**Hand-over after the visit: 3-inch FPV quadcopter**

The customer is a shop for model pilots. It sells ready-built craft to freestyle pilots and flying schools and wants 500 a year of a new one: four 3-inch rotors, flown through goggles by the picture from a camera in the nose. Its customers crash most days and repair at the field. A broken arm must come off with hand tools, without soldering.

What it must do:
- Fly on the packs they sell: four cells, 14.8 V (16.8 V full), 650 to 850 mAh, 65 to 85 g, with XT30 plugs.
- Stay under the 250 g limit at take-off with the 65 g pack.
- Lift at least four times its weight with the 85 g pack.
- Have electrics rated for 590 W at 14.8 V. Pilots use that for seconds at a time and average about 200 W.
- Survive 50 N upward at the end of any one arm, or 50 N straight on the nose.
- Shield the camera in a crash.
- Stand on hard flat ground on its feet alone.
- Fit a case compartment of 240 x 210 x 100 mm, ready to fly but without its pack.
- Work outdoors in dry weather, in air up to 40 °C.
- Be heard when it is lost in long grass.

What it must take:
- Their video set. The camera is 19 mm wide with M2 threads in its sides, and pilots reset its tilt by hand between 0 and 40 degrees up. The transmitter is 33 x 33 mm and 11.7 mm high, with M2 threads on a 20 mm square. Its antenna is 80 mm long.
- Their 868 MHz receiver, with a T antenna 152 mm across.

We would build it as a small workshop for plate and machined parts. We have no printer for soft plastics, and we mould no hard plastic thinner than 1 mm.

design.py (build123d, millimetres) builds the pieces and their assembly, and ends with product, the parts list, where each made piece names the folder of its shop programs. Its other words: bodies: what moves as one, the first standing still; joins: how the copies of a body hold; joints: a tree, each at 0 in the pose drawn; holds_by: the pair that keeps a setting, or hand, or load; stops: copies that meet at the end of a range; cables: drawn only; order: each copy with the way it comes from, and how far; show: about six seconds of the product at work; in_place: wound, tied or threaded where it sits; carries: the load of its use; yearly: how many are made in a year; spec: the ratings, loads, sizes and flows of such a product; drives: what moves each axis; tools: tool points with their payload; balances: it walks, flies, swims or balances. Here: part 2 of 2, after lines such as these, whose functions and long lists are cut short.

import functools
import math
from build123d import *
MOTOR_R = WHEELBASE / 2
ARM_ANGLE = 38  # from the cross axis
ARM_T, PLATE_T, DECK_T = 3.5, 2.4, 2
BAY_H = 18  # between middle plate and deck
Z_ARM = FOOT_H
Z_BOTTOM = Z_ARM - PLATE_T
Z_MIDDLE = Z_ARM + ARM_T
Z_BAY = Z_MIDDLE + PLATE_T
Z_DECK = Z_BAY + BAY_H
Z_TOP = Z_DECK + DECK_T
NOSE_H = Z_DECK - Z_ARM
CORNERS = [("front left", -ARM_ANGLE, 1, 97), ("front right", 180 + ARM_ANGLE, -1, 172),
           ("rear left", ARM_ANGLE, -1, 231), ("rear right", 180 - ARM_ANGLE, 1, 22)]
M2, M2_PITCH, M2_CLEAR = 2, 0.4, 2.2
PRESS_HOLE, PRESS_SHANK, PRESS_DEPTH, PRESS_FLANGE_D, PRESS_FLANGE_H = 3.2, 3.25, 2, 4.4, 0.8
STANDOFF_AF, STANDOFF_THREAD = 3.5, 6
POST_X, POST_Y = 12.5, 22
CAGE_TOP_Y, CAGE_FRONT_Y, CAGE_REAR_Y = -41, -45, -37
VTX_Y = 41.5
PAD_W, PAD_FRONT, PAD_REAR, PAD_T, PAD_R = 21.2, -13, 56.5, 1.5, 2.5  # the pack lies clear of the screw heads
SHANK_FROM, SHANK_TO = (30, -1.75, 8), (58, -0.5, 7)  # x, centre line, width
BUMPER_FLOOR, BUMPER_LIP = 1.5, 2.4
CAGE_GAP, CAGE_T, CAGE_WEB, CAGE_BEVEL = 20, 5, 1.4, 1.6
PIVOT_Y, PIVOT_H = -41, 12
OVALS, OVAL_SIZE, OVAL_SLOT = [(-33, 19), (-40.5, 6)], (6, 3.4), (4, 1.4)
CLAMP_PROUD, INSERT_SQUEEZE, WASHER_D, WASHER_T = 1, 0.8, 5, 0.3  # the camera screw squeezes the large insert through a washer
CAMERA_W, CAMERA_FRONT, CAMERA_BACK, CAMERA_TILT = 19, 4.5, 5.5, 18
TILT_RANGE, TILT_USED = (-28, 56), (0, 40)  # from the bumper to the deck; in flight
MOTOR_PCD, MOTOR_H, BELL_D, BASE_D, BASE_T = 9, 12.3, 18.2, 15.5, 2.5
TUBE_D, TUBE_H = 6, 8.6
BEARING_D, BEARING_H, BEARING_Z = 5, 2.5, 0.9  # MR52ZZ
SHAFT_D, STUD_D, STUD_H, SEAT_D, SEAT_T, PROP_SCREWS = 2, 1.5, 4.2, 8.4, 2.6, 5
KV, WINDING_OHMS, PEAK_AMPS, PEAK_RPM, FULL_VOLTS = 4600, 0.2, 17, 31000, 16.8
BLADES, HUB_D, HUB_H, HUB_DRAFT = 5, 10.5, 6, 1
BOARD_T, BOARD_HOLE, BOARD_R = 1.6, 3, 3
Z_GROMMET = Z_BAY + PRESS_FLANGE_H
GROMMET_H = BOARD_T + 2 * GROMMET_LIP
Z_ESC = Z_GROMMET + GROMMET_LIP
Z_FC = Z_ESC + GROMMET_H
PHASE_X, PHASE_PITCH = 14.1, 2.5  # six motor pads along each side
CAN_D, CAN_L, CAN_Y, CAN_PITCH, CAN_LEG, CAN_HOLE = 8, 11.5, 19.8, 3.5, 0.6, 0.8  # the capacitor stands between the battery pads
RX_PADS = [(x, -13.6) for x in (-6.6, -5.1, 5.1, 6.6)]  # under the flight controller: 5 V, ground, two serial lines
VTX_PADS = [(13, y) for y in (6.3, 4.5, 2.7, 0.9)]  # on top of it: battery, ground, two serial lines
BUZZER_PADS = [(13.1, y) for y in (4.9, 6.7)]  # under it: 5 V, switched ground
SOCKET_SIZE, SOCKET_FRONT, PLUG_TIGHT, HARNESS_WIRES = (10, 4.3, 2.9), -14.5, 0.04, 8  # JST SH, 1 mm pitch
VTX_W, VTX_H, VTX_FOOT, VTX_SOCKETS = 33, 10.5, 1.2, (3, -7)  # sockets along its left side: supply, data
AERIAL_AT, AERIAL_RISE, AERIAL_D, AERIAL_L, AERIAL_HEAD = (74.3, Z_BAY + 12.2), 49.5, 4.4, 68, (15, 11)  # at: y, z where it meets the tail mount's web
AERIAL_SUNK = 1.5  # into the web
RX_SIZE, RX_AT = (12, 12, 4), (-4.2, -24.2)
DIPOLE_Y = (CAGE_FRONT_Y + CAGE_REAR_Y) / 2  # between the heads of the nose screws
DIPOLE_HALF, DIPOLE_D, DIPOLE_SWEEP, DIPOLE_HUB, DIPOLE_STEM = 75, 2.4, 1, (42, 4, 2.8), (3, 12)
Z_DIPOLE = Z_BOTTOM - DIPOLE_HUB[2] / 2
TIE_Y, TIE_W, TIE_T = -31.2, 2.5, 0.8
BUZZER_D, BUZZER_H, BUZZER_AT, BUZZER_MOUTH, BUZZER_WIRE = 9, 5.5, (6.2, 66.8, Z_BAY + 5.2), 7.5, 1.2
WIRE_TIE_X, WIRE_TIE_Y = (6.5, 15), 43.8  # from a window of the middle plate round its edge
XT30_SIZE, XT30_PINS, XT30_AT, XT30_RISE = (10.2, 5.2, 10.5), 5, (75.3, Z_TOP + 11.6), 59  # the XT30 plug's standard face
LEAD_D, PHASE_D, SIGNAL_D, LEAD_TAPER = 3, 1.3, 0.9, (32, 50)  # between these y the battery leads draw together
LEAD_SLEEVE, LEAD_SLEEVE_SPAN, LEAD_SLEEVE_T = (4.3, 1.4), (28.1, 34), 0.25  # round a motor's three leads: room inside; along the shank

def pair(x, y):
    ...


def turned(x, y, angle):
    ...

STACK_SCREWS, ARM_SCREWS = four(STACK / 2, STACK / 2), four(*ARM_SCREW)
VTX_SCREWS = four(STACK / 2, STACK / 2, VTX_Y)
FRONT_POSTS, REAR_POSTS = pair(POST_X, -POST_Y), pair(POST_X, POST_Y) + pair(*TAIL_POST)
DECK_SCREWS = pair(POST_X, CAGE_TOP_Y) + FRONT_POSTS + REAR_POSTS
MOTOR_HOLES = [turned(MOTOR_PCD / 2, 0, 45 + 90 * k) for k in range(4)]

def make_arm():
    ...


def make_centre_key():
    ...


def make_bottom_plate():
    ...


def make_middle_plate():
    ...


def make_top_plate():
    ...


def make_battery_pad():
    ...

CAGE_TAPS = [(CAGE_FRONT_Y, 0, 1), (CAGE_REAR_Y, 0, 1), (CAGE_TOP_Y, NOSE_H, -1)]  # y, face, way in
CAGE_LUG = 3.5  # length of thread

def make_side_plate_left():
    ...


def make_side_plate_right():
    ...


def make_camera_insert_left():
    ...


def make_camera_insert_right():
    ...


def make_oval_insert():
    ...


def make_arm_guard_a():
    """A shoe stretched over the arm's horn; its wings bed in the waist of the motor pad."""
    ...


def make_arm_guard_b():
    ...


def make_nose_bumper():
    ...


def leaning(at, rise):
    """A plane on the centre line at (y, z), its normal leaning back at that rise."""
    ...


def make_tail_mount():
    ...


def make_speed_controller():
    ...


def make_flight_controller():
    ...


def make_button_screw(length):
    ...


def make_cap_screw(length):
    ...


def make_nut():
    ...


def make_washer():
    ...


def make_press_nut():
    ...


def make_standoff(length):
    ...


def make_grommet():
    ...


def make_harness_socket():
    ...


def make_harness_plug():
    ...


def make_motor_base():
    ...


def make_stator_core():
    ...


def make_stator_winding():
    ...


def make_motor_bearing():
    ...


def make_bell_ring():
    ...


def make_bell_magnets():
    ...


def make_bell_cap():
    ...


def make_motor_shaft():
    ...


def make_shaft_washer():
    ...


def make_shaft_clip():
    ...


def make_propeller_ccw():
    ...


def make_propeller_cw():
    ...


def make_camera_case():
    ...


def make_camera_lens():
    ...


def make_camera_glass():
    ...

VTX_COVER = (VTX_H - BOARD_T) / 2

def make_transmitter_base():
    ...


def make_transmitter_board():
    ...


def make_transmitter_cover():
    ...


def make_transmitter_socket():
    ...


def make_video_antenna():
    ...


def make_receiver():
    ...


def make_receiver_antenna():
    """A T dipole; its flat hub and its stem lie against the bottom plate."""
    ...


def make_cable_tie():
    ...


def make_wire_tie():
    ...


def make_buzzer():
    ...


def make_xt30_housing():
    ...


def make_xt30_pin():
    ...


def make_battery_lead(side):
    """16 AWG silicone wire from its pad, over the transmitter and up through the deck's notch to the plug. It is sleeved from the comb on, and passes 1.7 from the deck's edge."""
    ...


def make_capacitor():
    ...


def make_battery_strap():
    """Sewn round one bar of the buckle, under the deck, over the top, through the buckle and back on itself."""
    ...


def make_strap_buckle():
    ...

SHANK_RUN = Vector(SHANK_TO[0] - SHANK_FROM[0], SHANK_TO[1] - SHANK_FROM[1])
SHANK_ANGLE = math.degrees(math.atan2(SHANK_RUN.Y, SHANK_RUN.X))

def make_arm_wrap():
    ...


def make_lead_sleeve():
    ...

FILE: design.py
# ---- Places
DOWN = Rot(180, 0, 0)
ARMS = [Rot(0, 0, bearing) for _, bearing, _, _ in CORNERS]
HANDS = [hand for _, _, hand, _ in CORNERS]
MOTORS = [arm * Pos(MOTOR_R, 0, Z_MIDDLE) for arm in ARMS]
ROTORS = [Pos(motor.position) * Rot(0, 0, corner[3]) for motor, corner in zip(MOTORS, CORNERS)]
CAGE = {side: Location(Plane((side * CAGE_GAP / 2, 0, Z_ARM), x_dir=(0, side, 0), z_dir=(side, 0, 0))) for side in (1, -1)}
CLAMPS = [CAGE[side] * Pos(side * PIVOT_Y, PIVOT_H, CAGE_WEB + CLAMP_PROUD - INSERT_SQUEEZE) for side in (1, -1)]
PIVOT = (0, PIVOT_Y, Z_ARM + PIVOT_H)
CAMERA = Pos(PIVOT) * Rot(90 - CAMERA_TILT, 0, 0)
VTX = Pos(0, VTX_Y, Z_BAY)
XT30 = Location(leaning(XT30_AT, XT30_RISE))
AERIAL = Location(leaning(AERIAL_AT, AERIAL_RISE))
SHANKS = [arm * Pos(SHANK_FROM[0], hand * SHANK_FROM[1], Z_ARM) * Rot(0, 0, hand * SHANK_ANGLE) for arm, hand in zip(ARMS, HANDS)]

if __name__ == "__main__":
    arm, wrap, grommet, press_nut, nut = make_arm(), make_arm_wrap(), make_grommet(), make_press_nut(), make_nut()
    guard_a, guard_b, ccw, cw, oval = make_arm_guard_a(), make_arm_guard_b(), make_propeller_ccw(), make_propeller_cw(), make_oval_insert()
    screw = {length: make_button_screw(length) for length in (5, 6, 8, 10, 25)}
    prop_screw, long_post, short_post, pin = make_cap_screw(8), make_standoff(NOSE_H), make_standoff(BAY_H), make_xt30_pin()
    socket, plug, camera_washer, video_socket, sleeve = make_harness_socket(), make_harness_plug(), make_washer(), make_transmitter_socket(), make_lead_sleeve()
    base, core, winding, bearing = make_motor_base(), make_stator_core(), make_stator_winding(), make_motor_bearing()
    cap, bell, magnets, shaft, washer, clip = make_bell_cap(), make_bell_ring(), make_bell_magnets(), make_motor_shaft(), make_shaft_washer(), make_shaft_clip()
    assembly = Compound(children=[
        Pos(0, 0, Z_BOTTOM) * make_bottom_plate(),  # Bottom plate-1
        Pos(0, 0, Z_ARM) * make_centre_key(),  # Centre key-1
        *[at * (Pos(0, 0, Z_ARM) if hand > 0 else Pos(0, 0, Z_MIDDLE) * DOWN) * arm for at, hand in zip(ARMS, HANDS)],  # Arm
        Pos(0, 0, Z_MIDDLE) * make_middle_plate(),  # Middle plate-1
        Pos(0, 0, Z_DECK) * make_top_plate(),  # Top plate-1
        Pos(0, 0, Z_TOP) * make_battery_pad(),  # Battery pad-1
        *[Pos(*p, Z_BAY) * press_nut for p in STACK_SCREWS + ARM_SCREWS],  # Press nut
        *[Pos(*p, Z_BOTTOM) * DOWN * screw[25] for p in STACK_SCREWS],  # Stack screw
        *[Pos(*p, Z_BOTTOM) * DOWN * screw[10] for p in ARM_SCREWS],  # Arm screw
        *[Pos(*p, Z_ARM) * long_post for p in FRONT_POSTS],  # Long standoff
        *[Pos(*p, Z_BAY) * short_post for p in REAR_POSTS],  # Short standoff
        *[Pos(*p, Z_BOTTOM) * DOWN * screw[6] for p in FRONT_POSTS + pair(POST_X, CAGE_REAR_Y)],  # Frame screw
        *[Pos(*p, Z_MIDDLE) * DOWN * screw[6] for p in REAR_POSTS + VTX_SCREWS],  # Frame screw
        *[Pos(*p, Z_TOP) * screw[6] for p in DECK_SCREWS],  # Frame screw
        *[at * Pos(*p, -ARM_T) * DOWN * screw[6] for at in MOTORS for p in MOTOR_HOLES],  # Frame screw
        *[Pos(*p, Z_BOTTOM - BUMPER_FLOOR) * DOWN * screw[8] for p in pair(POST_X, CAGE_FRONT_Y)],  # Bumper screw
        CAGE[1] * make_side_plate_left(),  # Left side plate-1
        CAGE[-1] * make_side_plate_right(),  # Right side plate-1
        CAGE[1] * Pos(PIVOT_Y, PIVOT_H) * make_camera_insert_left(),  # Left camera insert-1
        CAGE[-1] * Pos(-PIVOT_Y, PIVOT_H) * make_camera_insert_right(),  # Right camera insert-1
        *[CAGE[side] * Pos(side * y, z) * oval for side in (1, -1) for y, z in OVALS],  # Oval insert
        CAMERA * make_camera_case(),  # Camera case-1
        CAMERA * make_camera_lens(),  # Camera lens-1
        CAMERA * make_camera_glass(),  # Camera glass-1
        *[at * camera_washer for at in CLAMPS],  # Camera washer
        *[at * Pos(0, 0, WASHER_T) * screw[5] for at in CLAMPS],  # Camera screw
        Pos(0, 0, Z_BOTTOM) * make_nose_bumper(),  # Nose bumper-1
        Pos(0, 0, Z_BAY) * make_tail_mount(),  # Tail mount-1
        *[at * Pos(0, 0, Z_ARM) * guard_a for at, hand in zip(ARMS, HANDS) if hand > 0],  # Arm guard A
        *[at * Pos(0, 0, Z_ARM) * guard_b for at, hand in zip(ARMS, HANDS) if hand < 0],  # Arm guard B
        *[at * wrap for at in SHANKS],  # Arm wrap
        *[at * sleeve for at in SHANKS],  # Lead sleeve
        *[at * base for at in MOTORS],  # Motor base
        *[at * core for at in MOTORS],  # Stator core
        *[at * winding for at in MOTORS],  # Stator winding
        *[at * Pos(0, 0, z) * bearing for at in MOTORS for z in (BEARING_Z, TUBE_H - BEARING_H)],  # Motor bearing
        *[at * cap for at in ROTORS],  # Bell cap
        *[at * bell for at in ROTORS],  # Bell ring
        *[at * magnets for at in ROTORS],  # Bell magnets
        *[at * shaft for at in ROTORS],  # Motor shaft
        *[at * washer for at in ROTORS],  # Shaft washer
        *[at * clip for at in ROTORS],  # Shaft clip
        *[at * Pos(0, 0, MOTOR_H) * ccw for at, hand in zip(ROTORS, HANDS) if hand > 0],  # Propeller CCW
        *[at * Pos(0, 0, MOTOR_H) * cw for at, hand in zip(ROTORS, HANDS) if hand < 0],  # Propeller CW
        *[at * Pos(*p, MOTOR_H + HUB_H) * prop_screw for at in ROTORS for p in pair(PROP_SCREWS / 2, 0)],  # Propeller screw
        Pos(0, 0, Z_ESC) * make_speed_controller(),  # Speed controller-1
        Pos(0, 0, Z_FC) * make_flight_controller(),  # Flight controller-1
        *[Pos(0, SOCKET_FRONT, z + BOARD_T) * socket for z in (Z_ESC, Z_FC)],  # Harness socket
        *[Pos(0, SOCKET_FRONT, z + BOARD_T) * plug for z in (Z_ESC, Z_FC)],  # Harness plug
        *[Pos(*p, Z_GROMMET + k * GROMMET_H) * grommet for k in (0, 1) for p in STACK_SCREWS],  # Grommet
        *[Pos(*p, Z_GROMMET + 2 * GROMMET_H) * nut for p in STACK_SCREWS],  # Stack nut
        VTX * make_transmitter_base(),  # Transmitter base-1
        VTX * make_transmitter_board(),  # Transmitter board-1
        VTX * make_transmitter_cover(),  # Transmitter cover-1
        *[VTX * Pos(0, y) * video_socket for y in VTX_SOCKETS],  # Transmitter socket
        AERIAL * make_video_antenna(),  # Video antenna-1
        Pos(*RX_AT, Z_ARM) * make_receiver(),  # Receiver-1
        Pos(0, DIPOLE_Y, Z_DIPOLE) * make_receiver_antenna(),  # Receiver antenna-1
        Pos(0, TIE_Y, Z_DIPOLE + PLATE_T / 2) * Rot(0, 0, 180) * make_cable_tie(),  # Cable tie-1
        Pos(sum(WIRE_TIE_X) / 2, WIRE_TIE_Y, Z_BAY - (BUZZER_WIRE + PLATE_T) / 2) * make_wire_tie(),  # Wire tie-1
        Pos(BUZZER_AT) * Rot(-90, 0, 0) * make_buzzer(),  # Buzzer-1
        XT30 * make_xt30_housing(),  # XT30 housing-1
        *[XT30 * Pos(*p) * pin for p in pair(XT30_PINS / 2, 0)],  # XT30 pin
        Location() * make_battery_lead(1),  # Red battery lead-1
        Location() * make_battery_lead(-1),  # Black battery lead-1
        Pos(0, CAN_Y, Z_ESC + BOARD_T) * make_capacitor(),  # Capacitor-1
        Location() * make_battery_strap(),  # Battery strap-1
        Location() * make_strap_buckle(),  # Strap buckle-1
    ])


# ---- The product
def copies(name, *numbers):
    return [f"{name}-{n}" for n in numbers]


def upto(name, last, first=1):
    return copies(name, *range(first, last + 1))


def thread(male, start, end):
    return {"male": male, "d": M2, "pitch": M2_PITCH, "from": list(start), "to": list(end)}


def made(folder, material, finish):
    return {"folder": folder, "material": material, "finish": finish}


def bought(name, material, finish, grams=None, **more):
    return {"bought": name, "material": material, "finish": finish, **({"grams": grams} if grams else {}), **more}


def button_screw(length, coat="nickel plated", finish="nickel steel", lock="thread locker"):
    return bought(f"button head socket screw M2 x {length}, 10.9, {coat}, with {lock}", "steel", finish, threads=[thread(True, (0, 0, 0), (0, 0, -length))])


def standoff(length):
    return bought(f"hexagon standoff M2 x {length:g}, female-female, aluminium, cut to length", "aluminium 6061-T6", "black anodised",
                  threads=[thread(False, (0, 0, 0), (0, 0, STANDOFF_THREAD)), thread(False, (0, 0, length), (0, 0, length - STANDOFF_THREAD))])


def wire(d, colour, points, start, end, bodies=()):
    """A cable through points; it leaves along start and arrives along end."""
    points = [Vector(p) for p in points]
    between = [(b - a).normalized() + (c - b).normalized() for a, b, c in zip(points, points[1:], points[2:])]
    ways = [Vector(start), *between, Vector(end)]
    on = [*bodies, *["frame"] * len(points)]
    return {"d": d, "finish": f"{colour} rubber", "through": [[body, list(p), list(way.normalized())] for body, p, way in zip(on, points, ways)]}


def phase_wire(corner, k):
    """From the winding, along the arm under its tape, round the arm screw to pad k of its channel."""
    sx, sy = (math.copysign(1, v) for v in turned(1, 0, corner[1]))
    side, lying = (1 - k) * (PHASE_D + 0.1), Z_MIDDLE + LEAD_SLEEVE[1] / 2 + LEAD_SLEEVE_T
    along = lambda s, z: (*turned(SHANK_FROM[0] + s, SHANK_FROM[1] + side + s * SHANK_RUN.Y / SHANK_RUN.X, -ARM_ANGLE), z)
    pad, z = (PHASE_X, -(k + 0.5) * PHASE_PITCH), Z_ESC + BOARD_T + PHASE_D / 2
    points = [(*turned(MOTOR_R - 5.6, side, -ARM_ANGLE), Z_MIDDLE + 1.7), along(33, lying), along(27, lying), along(18, lying - 0.1), along(10, lying - 0.1), along(1, lying + 2.1),
              (22.9 - 1.5 * k, -13.9 - 0.45 * k, Z_BAY + 3), (21.4 - 1.45 * k, pad[1] - 4.4 + 0.6 * k, Z_BAY + 4.8), (*pad, z)]
    flip = lambda p: (sx * p[0], -sy * p[1], p[2])
    return wire(PHASE_D, "black", [flip(p) for p in points], flip((*turned(-1, 0, -ARM_ANGLE), -0.3)), flip((-1, 0.22 * k, 0)))


def harness_wire(k, colour):
    x, y, lift = k - (HARNESS_WIRES - 1) / 2, SOCKET_FRONT - 1.5, BOARD_T + SOCKET_SIZE[2] / 2
    return wire(0.8, colour, [(x, y - GROMMET_H / 2 * math.sin(a), Z_ESC + lift + GROMMET_H / 2 * (1 - math.cos(a))) for a in map(math.radians, range(0, 181, 45))], (0, -1, 0), (0, 1, 0))


def receiver_wire(pad, colour):
    x, z = pad[0], Z_FC - SIGNAL_D / 2
    points = [(*pad, z), (x, -20, z - 0.4), (x, -25, Z_ARM + 10)]
    if x < 0:
        return wire(SIGNAL_D, colour, points + [(x, -25.5, Z_ARM + RX_SIZE[2])], (0, -1, 0), (0, 0, -1))
    return wire(SIGNAL_D, colour, points + [(RX_AT[0] + RX_SIZE[0] / 2, -20.4 - x, Z_ARM + 2.5)], (0, -1, 0), (-1, 0, -0.6))


def in_bay(*points):
    """Points whose heights count from the top of the middle plate."""
    return [(x, y, Z_BAY + height) for x, y, height in points]


def transmitter_wire(k, colour):
    x, z = 16.6 + 0.95 * k, Z_BAY + VTX_FOOT + VTX_COVER + BOARD_T + 1.5
    return wire(SIGNAL_D, colour, [(*VTX_PADS[k], Z_FC + BOARD_T + SIGNAL_D / 2), *in_bay((x, 11, 11.1), (x + 0.6, 20, 7.6), (x + 1, 31, 2.6), (x + 3, 38.5 + 0.6 * k, 4.6)),
                                   (VTX_W / 2 - 0.7, VTX_Y + VTX_SOCKETS[0] + 1.2 * (k - 1.5), z)], (1, 0.3, 0), (-1, 0.15, 0.1))


def buzzer_wire(k, colour):
    """One of a pair that runs down the left side, through its tie under the middle plate and up into the tail mount."""
    out, under = -k * BUZZER_WIRE, -PLATE_T - BUZZER_WIRE / 2
    run = in_bay((17.5 + out, 13, 6.5), (18.4 + out, 23, 1.8), (18.2 + out, 31, -1.4), (15.6 + out, 38, under - 0.4), (14.3 + out, WIRE_TIE_Y, under), (14.3 + out, 54, under),
                 (15 + out, 64, under), (12.5 + 0.7 * out, 70 + 0.8 * out, under), (7.6, 70.8 + out, under + 0.8))
    return wire(BUZZER_WIRE, colour, [(*BUZZER_PADS[k], Z_FC - BUZZER_WIRE / 2), *run, (BUZZER_AT[0], 70.8 + out, BUZZER_AT[2] - BUZZER_D / 2)], (1, 0.5, 0), (0, 0, 1))


CARBON = "carbon fibre laminate T700"
MOTOR = f"brushless outrunner motor 1404, {KV} KV, {FULL_VOLTS} V, 18 A peak, shaft 1.5"
PROPELLER = "FPV propeller 3 x 2.5 inch, five blades, polycarbonate, balanced, T-mount 1.5"
VIDEO_CAMERA = "digital FPV camera 19 mm, 1080p, brass M2 side threads, fed by its transmitter"
TRANSMITTER = "digital video transmitter 5.8 GHz, 6 to 25 V, 6 W"
PIGTAIL = "XT30 plug 30 A with 16 AWG silicone leads"
STRAP = "hook-and-loop battery strap 15 x 200 with steel buckle"
TPU_LOOK, BLADE_LOOK, CARBON_LOOK = "#3d8583 plastic", "#b4dc55 plastic", "#222326 plastic"
FIXED_PARTS = ("Motor base", "Stator core", "Stator winding", "Lead sleeve")
BELL_PARTS = ("Bell cap", "Bell ring", "Bell magnets", "Motor shaft", "Shaft washer", "Shaft clip")
PROPELLERS = ["Propeller CCW-1", "Propeller CW-1", "Propeller CW-2", "Propeller CCW-2"]
GUARDS = ["Arm guard A-1", "Arm guard B-1", "Arm guard B-2", "Arm guard A-2"]
ROTOR_NAMES = [f"{corner[0]} rotor" for corner in CORNERS]
CAMERA_PARTS = ["Camera case-1", "Camera lens-1", "Camera glass-1"]
UP, BELOW = [0, 0, 1], [0, 0, -1]


def put(names, way=UP, travel=40):
    return {"put": names if isinstance(names, list) else [names], "from": list(way), "travel": travel}


def cage_side(side, name, first):
    """A side plate takes its three inserts from the inside."""
    return {"group": f"{name} cheek", "steps": [{"put": [f"{name} side plate-1"]}, put(f"{name} camera insert-1", (-side, 0, 0), 10),
                                                put(copies("Oval insert", first, first + 1), (-side, 0, 0), 10)]}


def board_group(name, board, k, *soldered):
    """A board takes its socket and leads on the bench, then its grommets."""
    return {"group": name, "steps": [{"put": [board]}, put(f"Harness socket-{k + 1}", UP, 10), *soldered, put(upto("Grommet", 4 * k + 4, 4 * k + 1), UP, 10)]}


# Rails
#   10 V  20 mA from a regulator on the speed controller: its four gate drivers.
#   5 V   1 A from the flight controller's step-down converter: receiver, buzzer (on a transistor), 3.3 V regulator.
#   3.3 V 0.15 A on the flight controller (processor, gyro, barometer, log memory); the speed controller has a step-down converter for its own 40 mA.
# Each motor hangs on three 22 AWG leads from its own bridge, 17 A peak; its position is read from back-EMF on the same leads.
# The flight controller is set to OUTPUT_LIMIT, 60%: full throttle on a full pack puts 10.1 V on a motor, which then takes 16 A at 31,500 rpm.
# The speed controller reads its own temperature and, when hot, throttles all four motors back alike, never below what a landing takes.
# There is no fuse, brake, encoder, fan or stop button: the radio disarms the bridges, and the plug isolates the craft.
CABLES = [
    *[phase_wire(corner, k) for corner in CORNERS for k in range(3)],
    *[harness_wire(k, colour) for k, colour in enumerate(("red", "black", "white", "white", "white", "white", "yellow", "green"))],
    *[receiver_wire(pad, colour) for pad, colour in zip(RX_PADS, ("red", "black", "white", "yellow"))],
    *[transmitter_wire(k, colour) for k, colour in enumerate(("red", "black", "white", "grey"))],
    buzzer_wire(0, "red"), buzzer_wire(1, "black"),
    wire(1.4, "black", [(CAMERA * Pos(0, 0, -CAMERA_BACK - 2)).position, *in_bay((0, -26, 2.6), (0, -19, 1.1), (4.5, -8, 1.1), (-3, 5, 1.1), (-5.5, 16, 1.1), (-4, VTX_Y - VTX_W / 2, 2.3))],
         (0, *turned(1, 0, -CAMERA_TILT)), (0.2, 1, 0.3), ["camera"]),  # camera to transmitter; it waves under the stack, with slack for the tilt
    wire(1.1, "black", [*in_bay((0, VTX_Y + VTX_W / 2 - 0.3, VTX_FOOT + VTX_H / 2), (0, 64, 4.3)), (AERIAL * Pos(0, 0, -8)).position, (AERIAL * Pos(0, 0, -AERIAL_SUNK)).position],
         (0, 1, -0.2), (0, *turned(1, 0, AERIAL_RISE))),  # video antenna
    wire(1.1, "black", [(RX_AT[0] + RX_SIZE[0] / 2, -20.4, Z_ARM + 3.2), (4.7, -21.3, Z_ARM - 0.7), (3.8, -24, Z_DIPOLE), (0.4, DIPOLE_Y + DIPOLE_STEM[1], Z_DIPOLE)],
         (1, 0, -0.5), (-0.5, -0.9, 0)),  # receiver antenna
]

product = {
    "name": "3-inch FPV freestyle quadcopter",
    "yearly": 500,
    "pieces": {
        "Bottom plate": made("bottom_plate", CARBON, CARBON_LOOK),
        "Centre key": made("centre_key", CARBON, CARBON_LOOK),
        "Arm": made("arm", CARBON, CARBON_LOOK),
        "Middle plate": made("middle_plate", CARBON, CARBON_LOOK),
        "Top plate": made("top_plate", CARBON, CARBON_LOOK),
        "Battery pad": made("battery_pad", "rubber", "#35363a rubber"),
        "Left side plate": {**made("side_plate_left", "aluminium 7075-T6", "black anodised"),
                            "threads": [thread(False, (y, z, POST_X - CAGE_GAP / 2), (y, z + way * CAGE_LUG, POST_X - CAGE_GAP / 2)) for y, z, way in CAGE_TAPS]},
        "Right side plate": {**made("side_plate_right", "aluminium 7075-T6", "black anodised"),
                             "threads": [thread(False, (-y, z, POST_X - CAGE_GAP / 2), (-y, z + way * CAGE_LUG, POST_X - CAGE_GAP / 2)) for y, z, way in CAGE_TAPS]},
        "Left camera insert": made("camera_insert_left", "silicone", "#2a2a2c rubber"),
        "Right camera insert": made("camera_insert_right", "silicone", "#2a2a2c rubber"),
        "Oval insert": made("oval_insert", "silicone", "#2a2a2c rubber"),
        "Nose bumper": made("nose_bumper", "TPU", "#4f7a99 plastic"),
        "Tail mount": made("tail_mount", "TPU", TPU_LOOK),
        "Arm guard A": made("arm_guard_a", "TPU", TPU_LOOK),
        "Arm guard B": made("arm_guard_b", "TPU", TPU_LOOK),
        "Speed controller": made("speed_controller", "FR4", "#1b2150 plastic"),
        "Flight controller": made("flight_controller", "FR4", "#1b2150 plastic"),
        "Press nut": bought("knurled press nut M2 for carbon plate", "steel", "nickel steel", threads=[thread(False, (0, 0, -PRESS_DEPTH), (0, 0, PRESS_FLANGE_H))]),
        "Stack screw": button_screw(25),
        "Arm screw": button_screw(10),
        "Bumper screw": button_screw(8),
        "Frame screw": button_screw(6),
        "Camera screw": button_screw(5, "black", "blackened steel", "nylon locking patch"),  # harmless to the ABS case, and it still holds after the tilt is reset
        "Camera washer": {"bought": "ISO7089 M2", "finish": "blackened steel"},
        "Propeller CCW": bought(f"{PROPELLER}, anticlockwise", "PC", BLADE_LOOK),
        "Propeller CW": bought(f"{PROPELLER}, clockwise", "PC", BLADE_LOOK),
        "Propeller screw": bought("socket cap screw M2 x 8, 12.9, with nylon locking patch", "steel", "blackened steel",  # liquid locker would craze the hub
                                  threads=[thread(True, (0, 0, 0), (0, 0, -8))]),
        "Stack nut": {"bought": "ISO10511 M2", "finish": "blackened steel"},
        "Long standoff": standoff(round(NOSE_H, 1)),
        "Short standoff": standoff(BAY_H),
        "Grommet": bought("anti-vibration grommet M2 for a 3 mm hole", "silicone", "#c9b628 rubber"),
        "Harness socket": bought("JST SH socket, 8 ways, side entry", "PA6", "#e8e2d0 plastic", 0.15),
        "Harness plug": bought("JST SH plug, 8 ways, keyed", "PA6", "white plastic", 0.1),
        "Motor base": bought(MOTOR, "aluminium 7075-T6", "black anodised", 1.1, threads=[thread(False, (*p, 0), (*p, BASE_T)) for p in MOTOR_HOLES]),
        "Stator core": bought(MOTOR, "electrical steel M270-35A", "#3f7a4a paint", 2),
        "Stator winding": bought(MOTOR, "copper", "copper", 1.6),
        "Lead sleeve": bought(MOTOR, "TPE", "black plastic", 0.03),
        "Motor bearing": bought(MOTOR, "bearing steel 100Cr6", "steel", 0.2),
        "Bell cap": bought(MOTOR, "aluminium 7075-T6", "#2b2b2e paint", 0.75,
                           threads=[thread(False, (*p, MOTOR_H), (*p, MOTOR_H - SEAT_T)) for p in pair(PROP_SCREWS / 2, 0)]),
        "Bell ring": bought(MOTOR, "steel", "#54504e paint", 1.4),
        "Bell magnets": bought(MOTOR, "neodymium magnet", "nickel steel", 1.7),
        "Motor shaft": bought(MOTOR, "stainless steel 420", "steel", 0.35),
        "Shaft washer": bought(MOTOR, "brass C260", "brass", 0.01),
        "Shaft clip": bought(MOTOR, "spring steel", "blackened steel", 0.02),
        "Camera case": bought(VIDEO_CAMERA, "ABS", "#1c1c1e plastic", 5.5,
                              threads=[thread(False, (x, 0, 0), (x - math.copysign(3.5, x), 0, 0)) for x in (CAMERA_W / 2, -CAMERA_W / 2)]),
        "Camera lens": bought(VIDEO_CAMERA, "aluminium", "black anodised", 3),
        "Camera glass": bought(VIDEO_CAMERA, "glass", "#14161f plastic", 0.5),
        "Transmitter base": bought(TRANSMITTER, "aluminium", "black anodised", 5.5, threads=[thread(False, (*p, 0), (*p, 4.5)) for p in STACK_SCREWS]),
        "Transmitter board": bought(TRANSMITTER, "FR4", "#3a342a plastic", 7),
        "Transmitter cover": bought(TRANSMITTER, "aluminium", "black anodised", 5),
        "Transmitter socket": bought(TRANSMITTER, "PA6", "#3c3f4a plastic", 0.2),
        "Video antenna": bought("antenna 5.8 GHz, left-hand circular, U.FL lead", "TPE", "#232427 plastic", 3.5),
        "Receiver": bought("radio receiver 868 MHz, 5 V 0.5 W, in heat-shrink sleeve", "FR4", "black plastic", 1),
        "Receiver antenna": bought("T dipole antenna 868 MHz, U.FL lead", "TPE", "black plastic", 3.4),
        "Cable tie": bought("cable tie 2.5 x 100, nylon", "PA6", "black plastic", 0.1, flexible=True),
        "Wire tie": bought("cable tie 2.5 x 160, nylon", "PA6", "black plastic", 0.1, flexible=True),
        "Buzzer": bought("active buzzer 9 x 5.5, 5 V 0.15 W, with leads", "ABS", "black plastic", 0.7),
        "XT30 housing": bought(PIGTAIL, "PA6", "#f2c230 plastic", 0.4),
        "XT30 pin": bought(PIGTAIL, "brass C360", "gold", 0.25),
        "Red battery lead": bought(PIGTAIL, "silicone", "#c8452f rubber", 1.7),  # drawn as its jacket, without the copper strands
        "Black battery lead": bought(PIGTAIL, "silicone", "black rubber", 1.7),  # likewise
        "Capacitor": bought("polymer electrolytic capacitor 470 uF 25 V, ESR 15 milliohm, 125 C, 8 x 11.5", "aluminium", "black plastic", 1),
        "Battery strap": bought(STRAP, "fabric", "#2c2e33 fabric", 2.2),
        "Strap buckle": bought(STRAP, "steel", "nickel steel", 0.8),
        "Arm wrap": bought("cloth harness tape, black", "fabric", "#1f201d fabric", 0.25),
    },
    "bodies": {
        "frame": ["Bottom plate-1"],
        "camera": CAMERA_PARTS + upto("Camera screw", 2) + upto("Camera washer", 2),
        **{name: [f"{part}-{n}" for part in BELL_PARTS] + [PROPELLERS[n - 1]] + upto("Propeller screw", 2 * n, 2 * n - 1) for n, name in enumerate(ROTOR_NAMES, 1)},
    },
    "joins": [
        *[[nut, "Middle plate-1", "press"] for nut in upto("Press nut", 8)],  # the knurl is drawn plain, at its mean diameter
        *[[guard, f"Arm-{n}", "press"] for n, guard in enumerate(GUARDS, 1)],
        *[[f"Arm wrap-{n}", f"Arm-{n}", "glue"] for n in range(1, 5)],  # by the tape's own adhesive
        *[[insert, f"{name} side plate-1", "press"] for name, n in (("Left", 1), ("Right", 3)) for insert in (f"{name} camera insert-1", *copies("Oval insert", n, n + 1))],
        ["Harness socket-1", "Speed controller-1", "solder"], ["Harness socket-2", "Flight controller-1", "solder"],
        *[[f"Harness plug-{n}", f"Harness socket-{n}", "press"] for n in (1, 2)],  # the plug's friction ribs are drawn as one tight width
        ["Red battery lead-1", "Speed controller-1", "solder"], ["Black battery lead-1", "Speed controller-1", "solder"],
        ["Battery pad-1", "Top plate-1", "glue"], ["Receiver-1", "Bottom plate-1", "glue"],  # self-adhesive sheet and double-sided tape, left undrawn
        ["Capacitor-1", "Speed controller-1", "solder"],
        *[[piece, "Tail mount-1", "press"] for piece in ("Video antenna-1", "Buzzer-1", *copies("Short standoff", 3, 4))],
        *[[propeller, f"Motor shaft-{n}", "press"] for n, propeller in enumerate(PROPELLERS, 1)],
        ["Battery strap-1", "Top plate-1", "tie"],  # a hook-and-loop band round the deck, slack until a pack is in it
        ["Cable tie-1", "Bottom plate-1", "tie"], ["Cable tie-1", "Receiver antenna-1", "tie"], ["Wire tie-1", "Middle plate-1", "tie"],
    ],
    "joints": [
        *[{"name": name, "type": "hinge", "on": "frame", "moves": name, "at": list(at.position), "axis": [0, 0, hand]} for name, at, hand in zip(ROTOR_NAMES, MOTORS, HANDS)],
        {"name": "camera tilt", "type": "hinge", "on": "frame", "moves": "camera", "at": list(PIVOT), "axis": [-1, 0, 0],
         "range": [angle - CAMERA_TILT for angle in TILT_RANGE], "holds_by": ["Camera washer-1", "Left camera insert-1"]},  # and their twins on the right
    ],
    "stops": [{"joint": "camera tilt", "at": angle - CAMERA_TILT, "between": ["Camera lens-1", piece]} for angle, piece in zip(TILT_RANGE, ("Nose bumper-1", "Top plate-1"))],
    # 2.1 mN m an ampere: 10 A steady, 17 A peak. The propeller takes 0.031 N m for 3.6 N of thrust at 31,000 rpm in still air; the rotor unloads to 40,000 rpm in fast flight
    "drives": [{"joint": name, "by": [f"Stator core-{n}", f"Bell magnets-{n}"], "rated": 0.02, "peak": 0.035, "speed": 240000, "brake": False}
               for n, name in enumerate(ROTOR_NAMES, 1)],
    "tools": [{"on": "Battery pad-1", "at": [0, 0, Z_TOP + PAD_T], "payload_kg": 0.085}],  # the pack
    "balances": True,
    "cables": CABLES,
    "order": [
        # The frame is built in a nest. It takes the plate's outline, holds the heads of the four arm screws up over holes for the driver,
        # and has a post with a pin under each motor pad. Each arm drops over its screw and its pin, and the screws then draw the middle plate down.
        {"put": ["Bottom plate-1"]},
        put(upto("Arm screw", 4), BELOW),
        put(upto("Arm", 4)),
        put("Centre key-1"),
        {"group": "middle", "steps": [{"put": ["Middle plate-1"]}, put(upto("Press nut", 8), UP, 10)]},
        put("@middle"),
        put(upto("Stack screw", 4), BELOW),
        # Each standoff is spun by its hexagon onto its screw, which the driver holds up through the plate.
        *[step for post, n in zip(upto("Long standoff", 2) + upto("Short standoff", 4), (1, 2, 5, 6, 7, 8)) for step in (put(f"Frame screw-{n}", BELOW), put(post))],
        {"group": "tail", "steps": [{"put": ["Tail mount-1"]}, put("Buzzer-1", BELOW, 15)]},
        put("@tail"),
        *[put(guard, (*turned(1, 0, corner[1]), 0), 25) for guard, corner in zip(GUARDS, CORNERS)],
        *[put([f"{part}-{n}" for part in FIXED_PARTS + BELL_PARTS] + copies("Motor bearing", 2 * n - 1, 2 * n)) for n in range(1, 5)],
        put(upto("Frame screw", 36, 21), BELOW),
        put([f"Transmitter {part}-1" for part in ("base", "board", "cover")] + upto("Transmitter socket", 2)),
        put(upto("Frame screw", 12, 9), BELOW),
        board_group("lower board", "Speed controller-1", 0, put(["XT30 housing-1", *upto("XT30 pin", 2), "Red battery lead-1", "Black battery lead-1"]), put("Capacitor-1")),

        put("@lower board"),
        board_group("upper board", "Flight controller-1", 1),
        put("@upper board"),
        put("Receiver-1"),  # it comes wired to the upper board's underside, and is stuck down once that is seated
        put(upto("Harness plug", 2), (0, -1, 0), 6),  # both ends of the short harness go in together
        put(upto("Stack nut", 4)),
        put("Video antenna-1", (0, *turned(1, 0, AERIAL_RISE)), 20),
        cage_side(1, "Left", 1),
        cage_side(-1, "Right", 3),
        {"group": "cage", "steps": [{"put": CAMERA_PARTS}, put("@Left cheek", (1, 0, 0), 15), put("@Right cheek", (-1, 0, 0), 15),
                                    *[put(f"Camera {part}-{n}", (side, 0, 0), 15) for n, side in ((1, 1), (2, -1)) for part in ("washer", "screw")]]},
        put("@cage"),
        put(upto("Frame screw", 4, 3), BELOW),
        put("Receiver antenna-1", BELOW, 15),
        {"put": ["Cable tie-1", "Wire tie-1"], "in_place": "tied"},
        put("Nose bumper-1", BELOW, 15),
        put(upto("Bumper screw", 2), BELOW),
        {"put": upto("Arm wrap", 4), "in_place": "wound"},
        {"put": ["Top plate-1"], "path": [[0, -8, 2], [0, 0, 40]]},
        put(upto("Frame screw", 20, 13)),
        put("Battery pad-1"),
        {"put": ["Battery strap-1", "Strap buckle-1"], "in_place": "threaded"},  # under the deck and through its buckle
        put(PROPELLERS),
        put(upto("Propeller screw", 8)),
    ],
    "show": [
        {"move": {"camera tilt": TILT_USED[0] - CAMERA_TILT}, "seconds": 0.7},
        {"move": {"camera tilt": TILT_USED[1] + 5 - CAMERA_TILT}, "seconds": 1},
        {"move": {"camera tilt": 0, **{name: 360 for name in ROTOR_NAMES}}, "seconds": 1.3},
        {"move": {name: 3240 for name in ROTOR_NAMES}, "seconds": 3, "steady": True},
    ],
    "carries": [{"on": ["Battery pad-1"], "newtons": 4.5}],  # an 85 g pack at full thrust
    "spec": {"grams": 170, "volts": 14.8, "watts": 590},
}
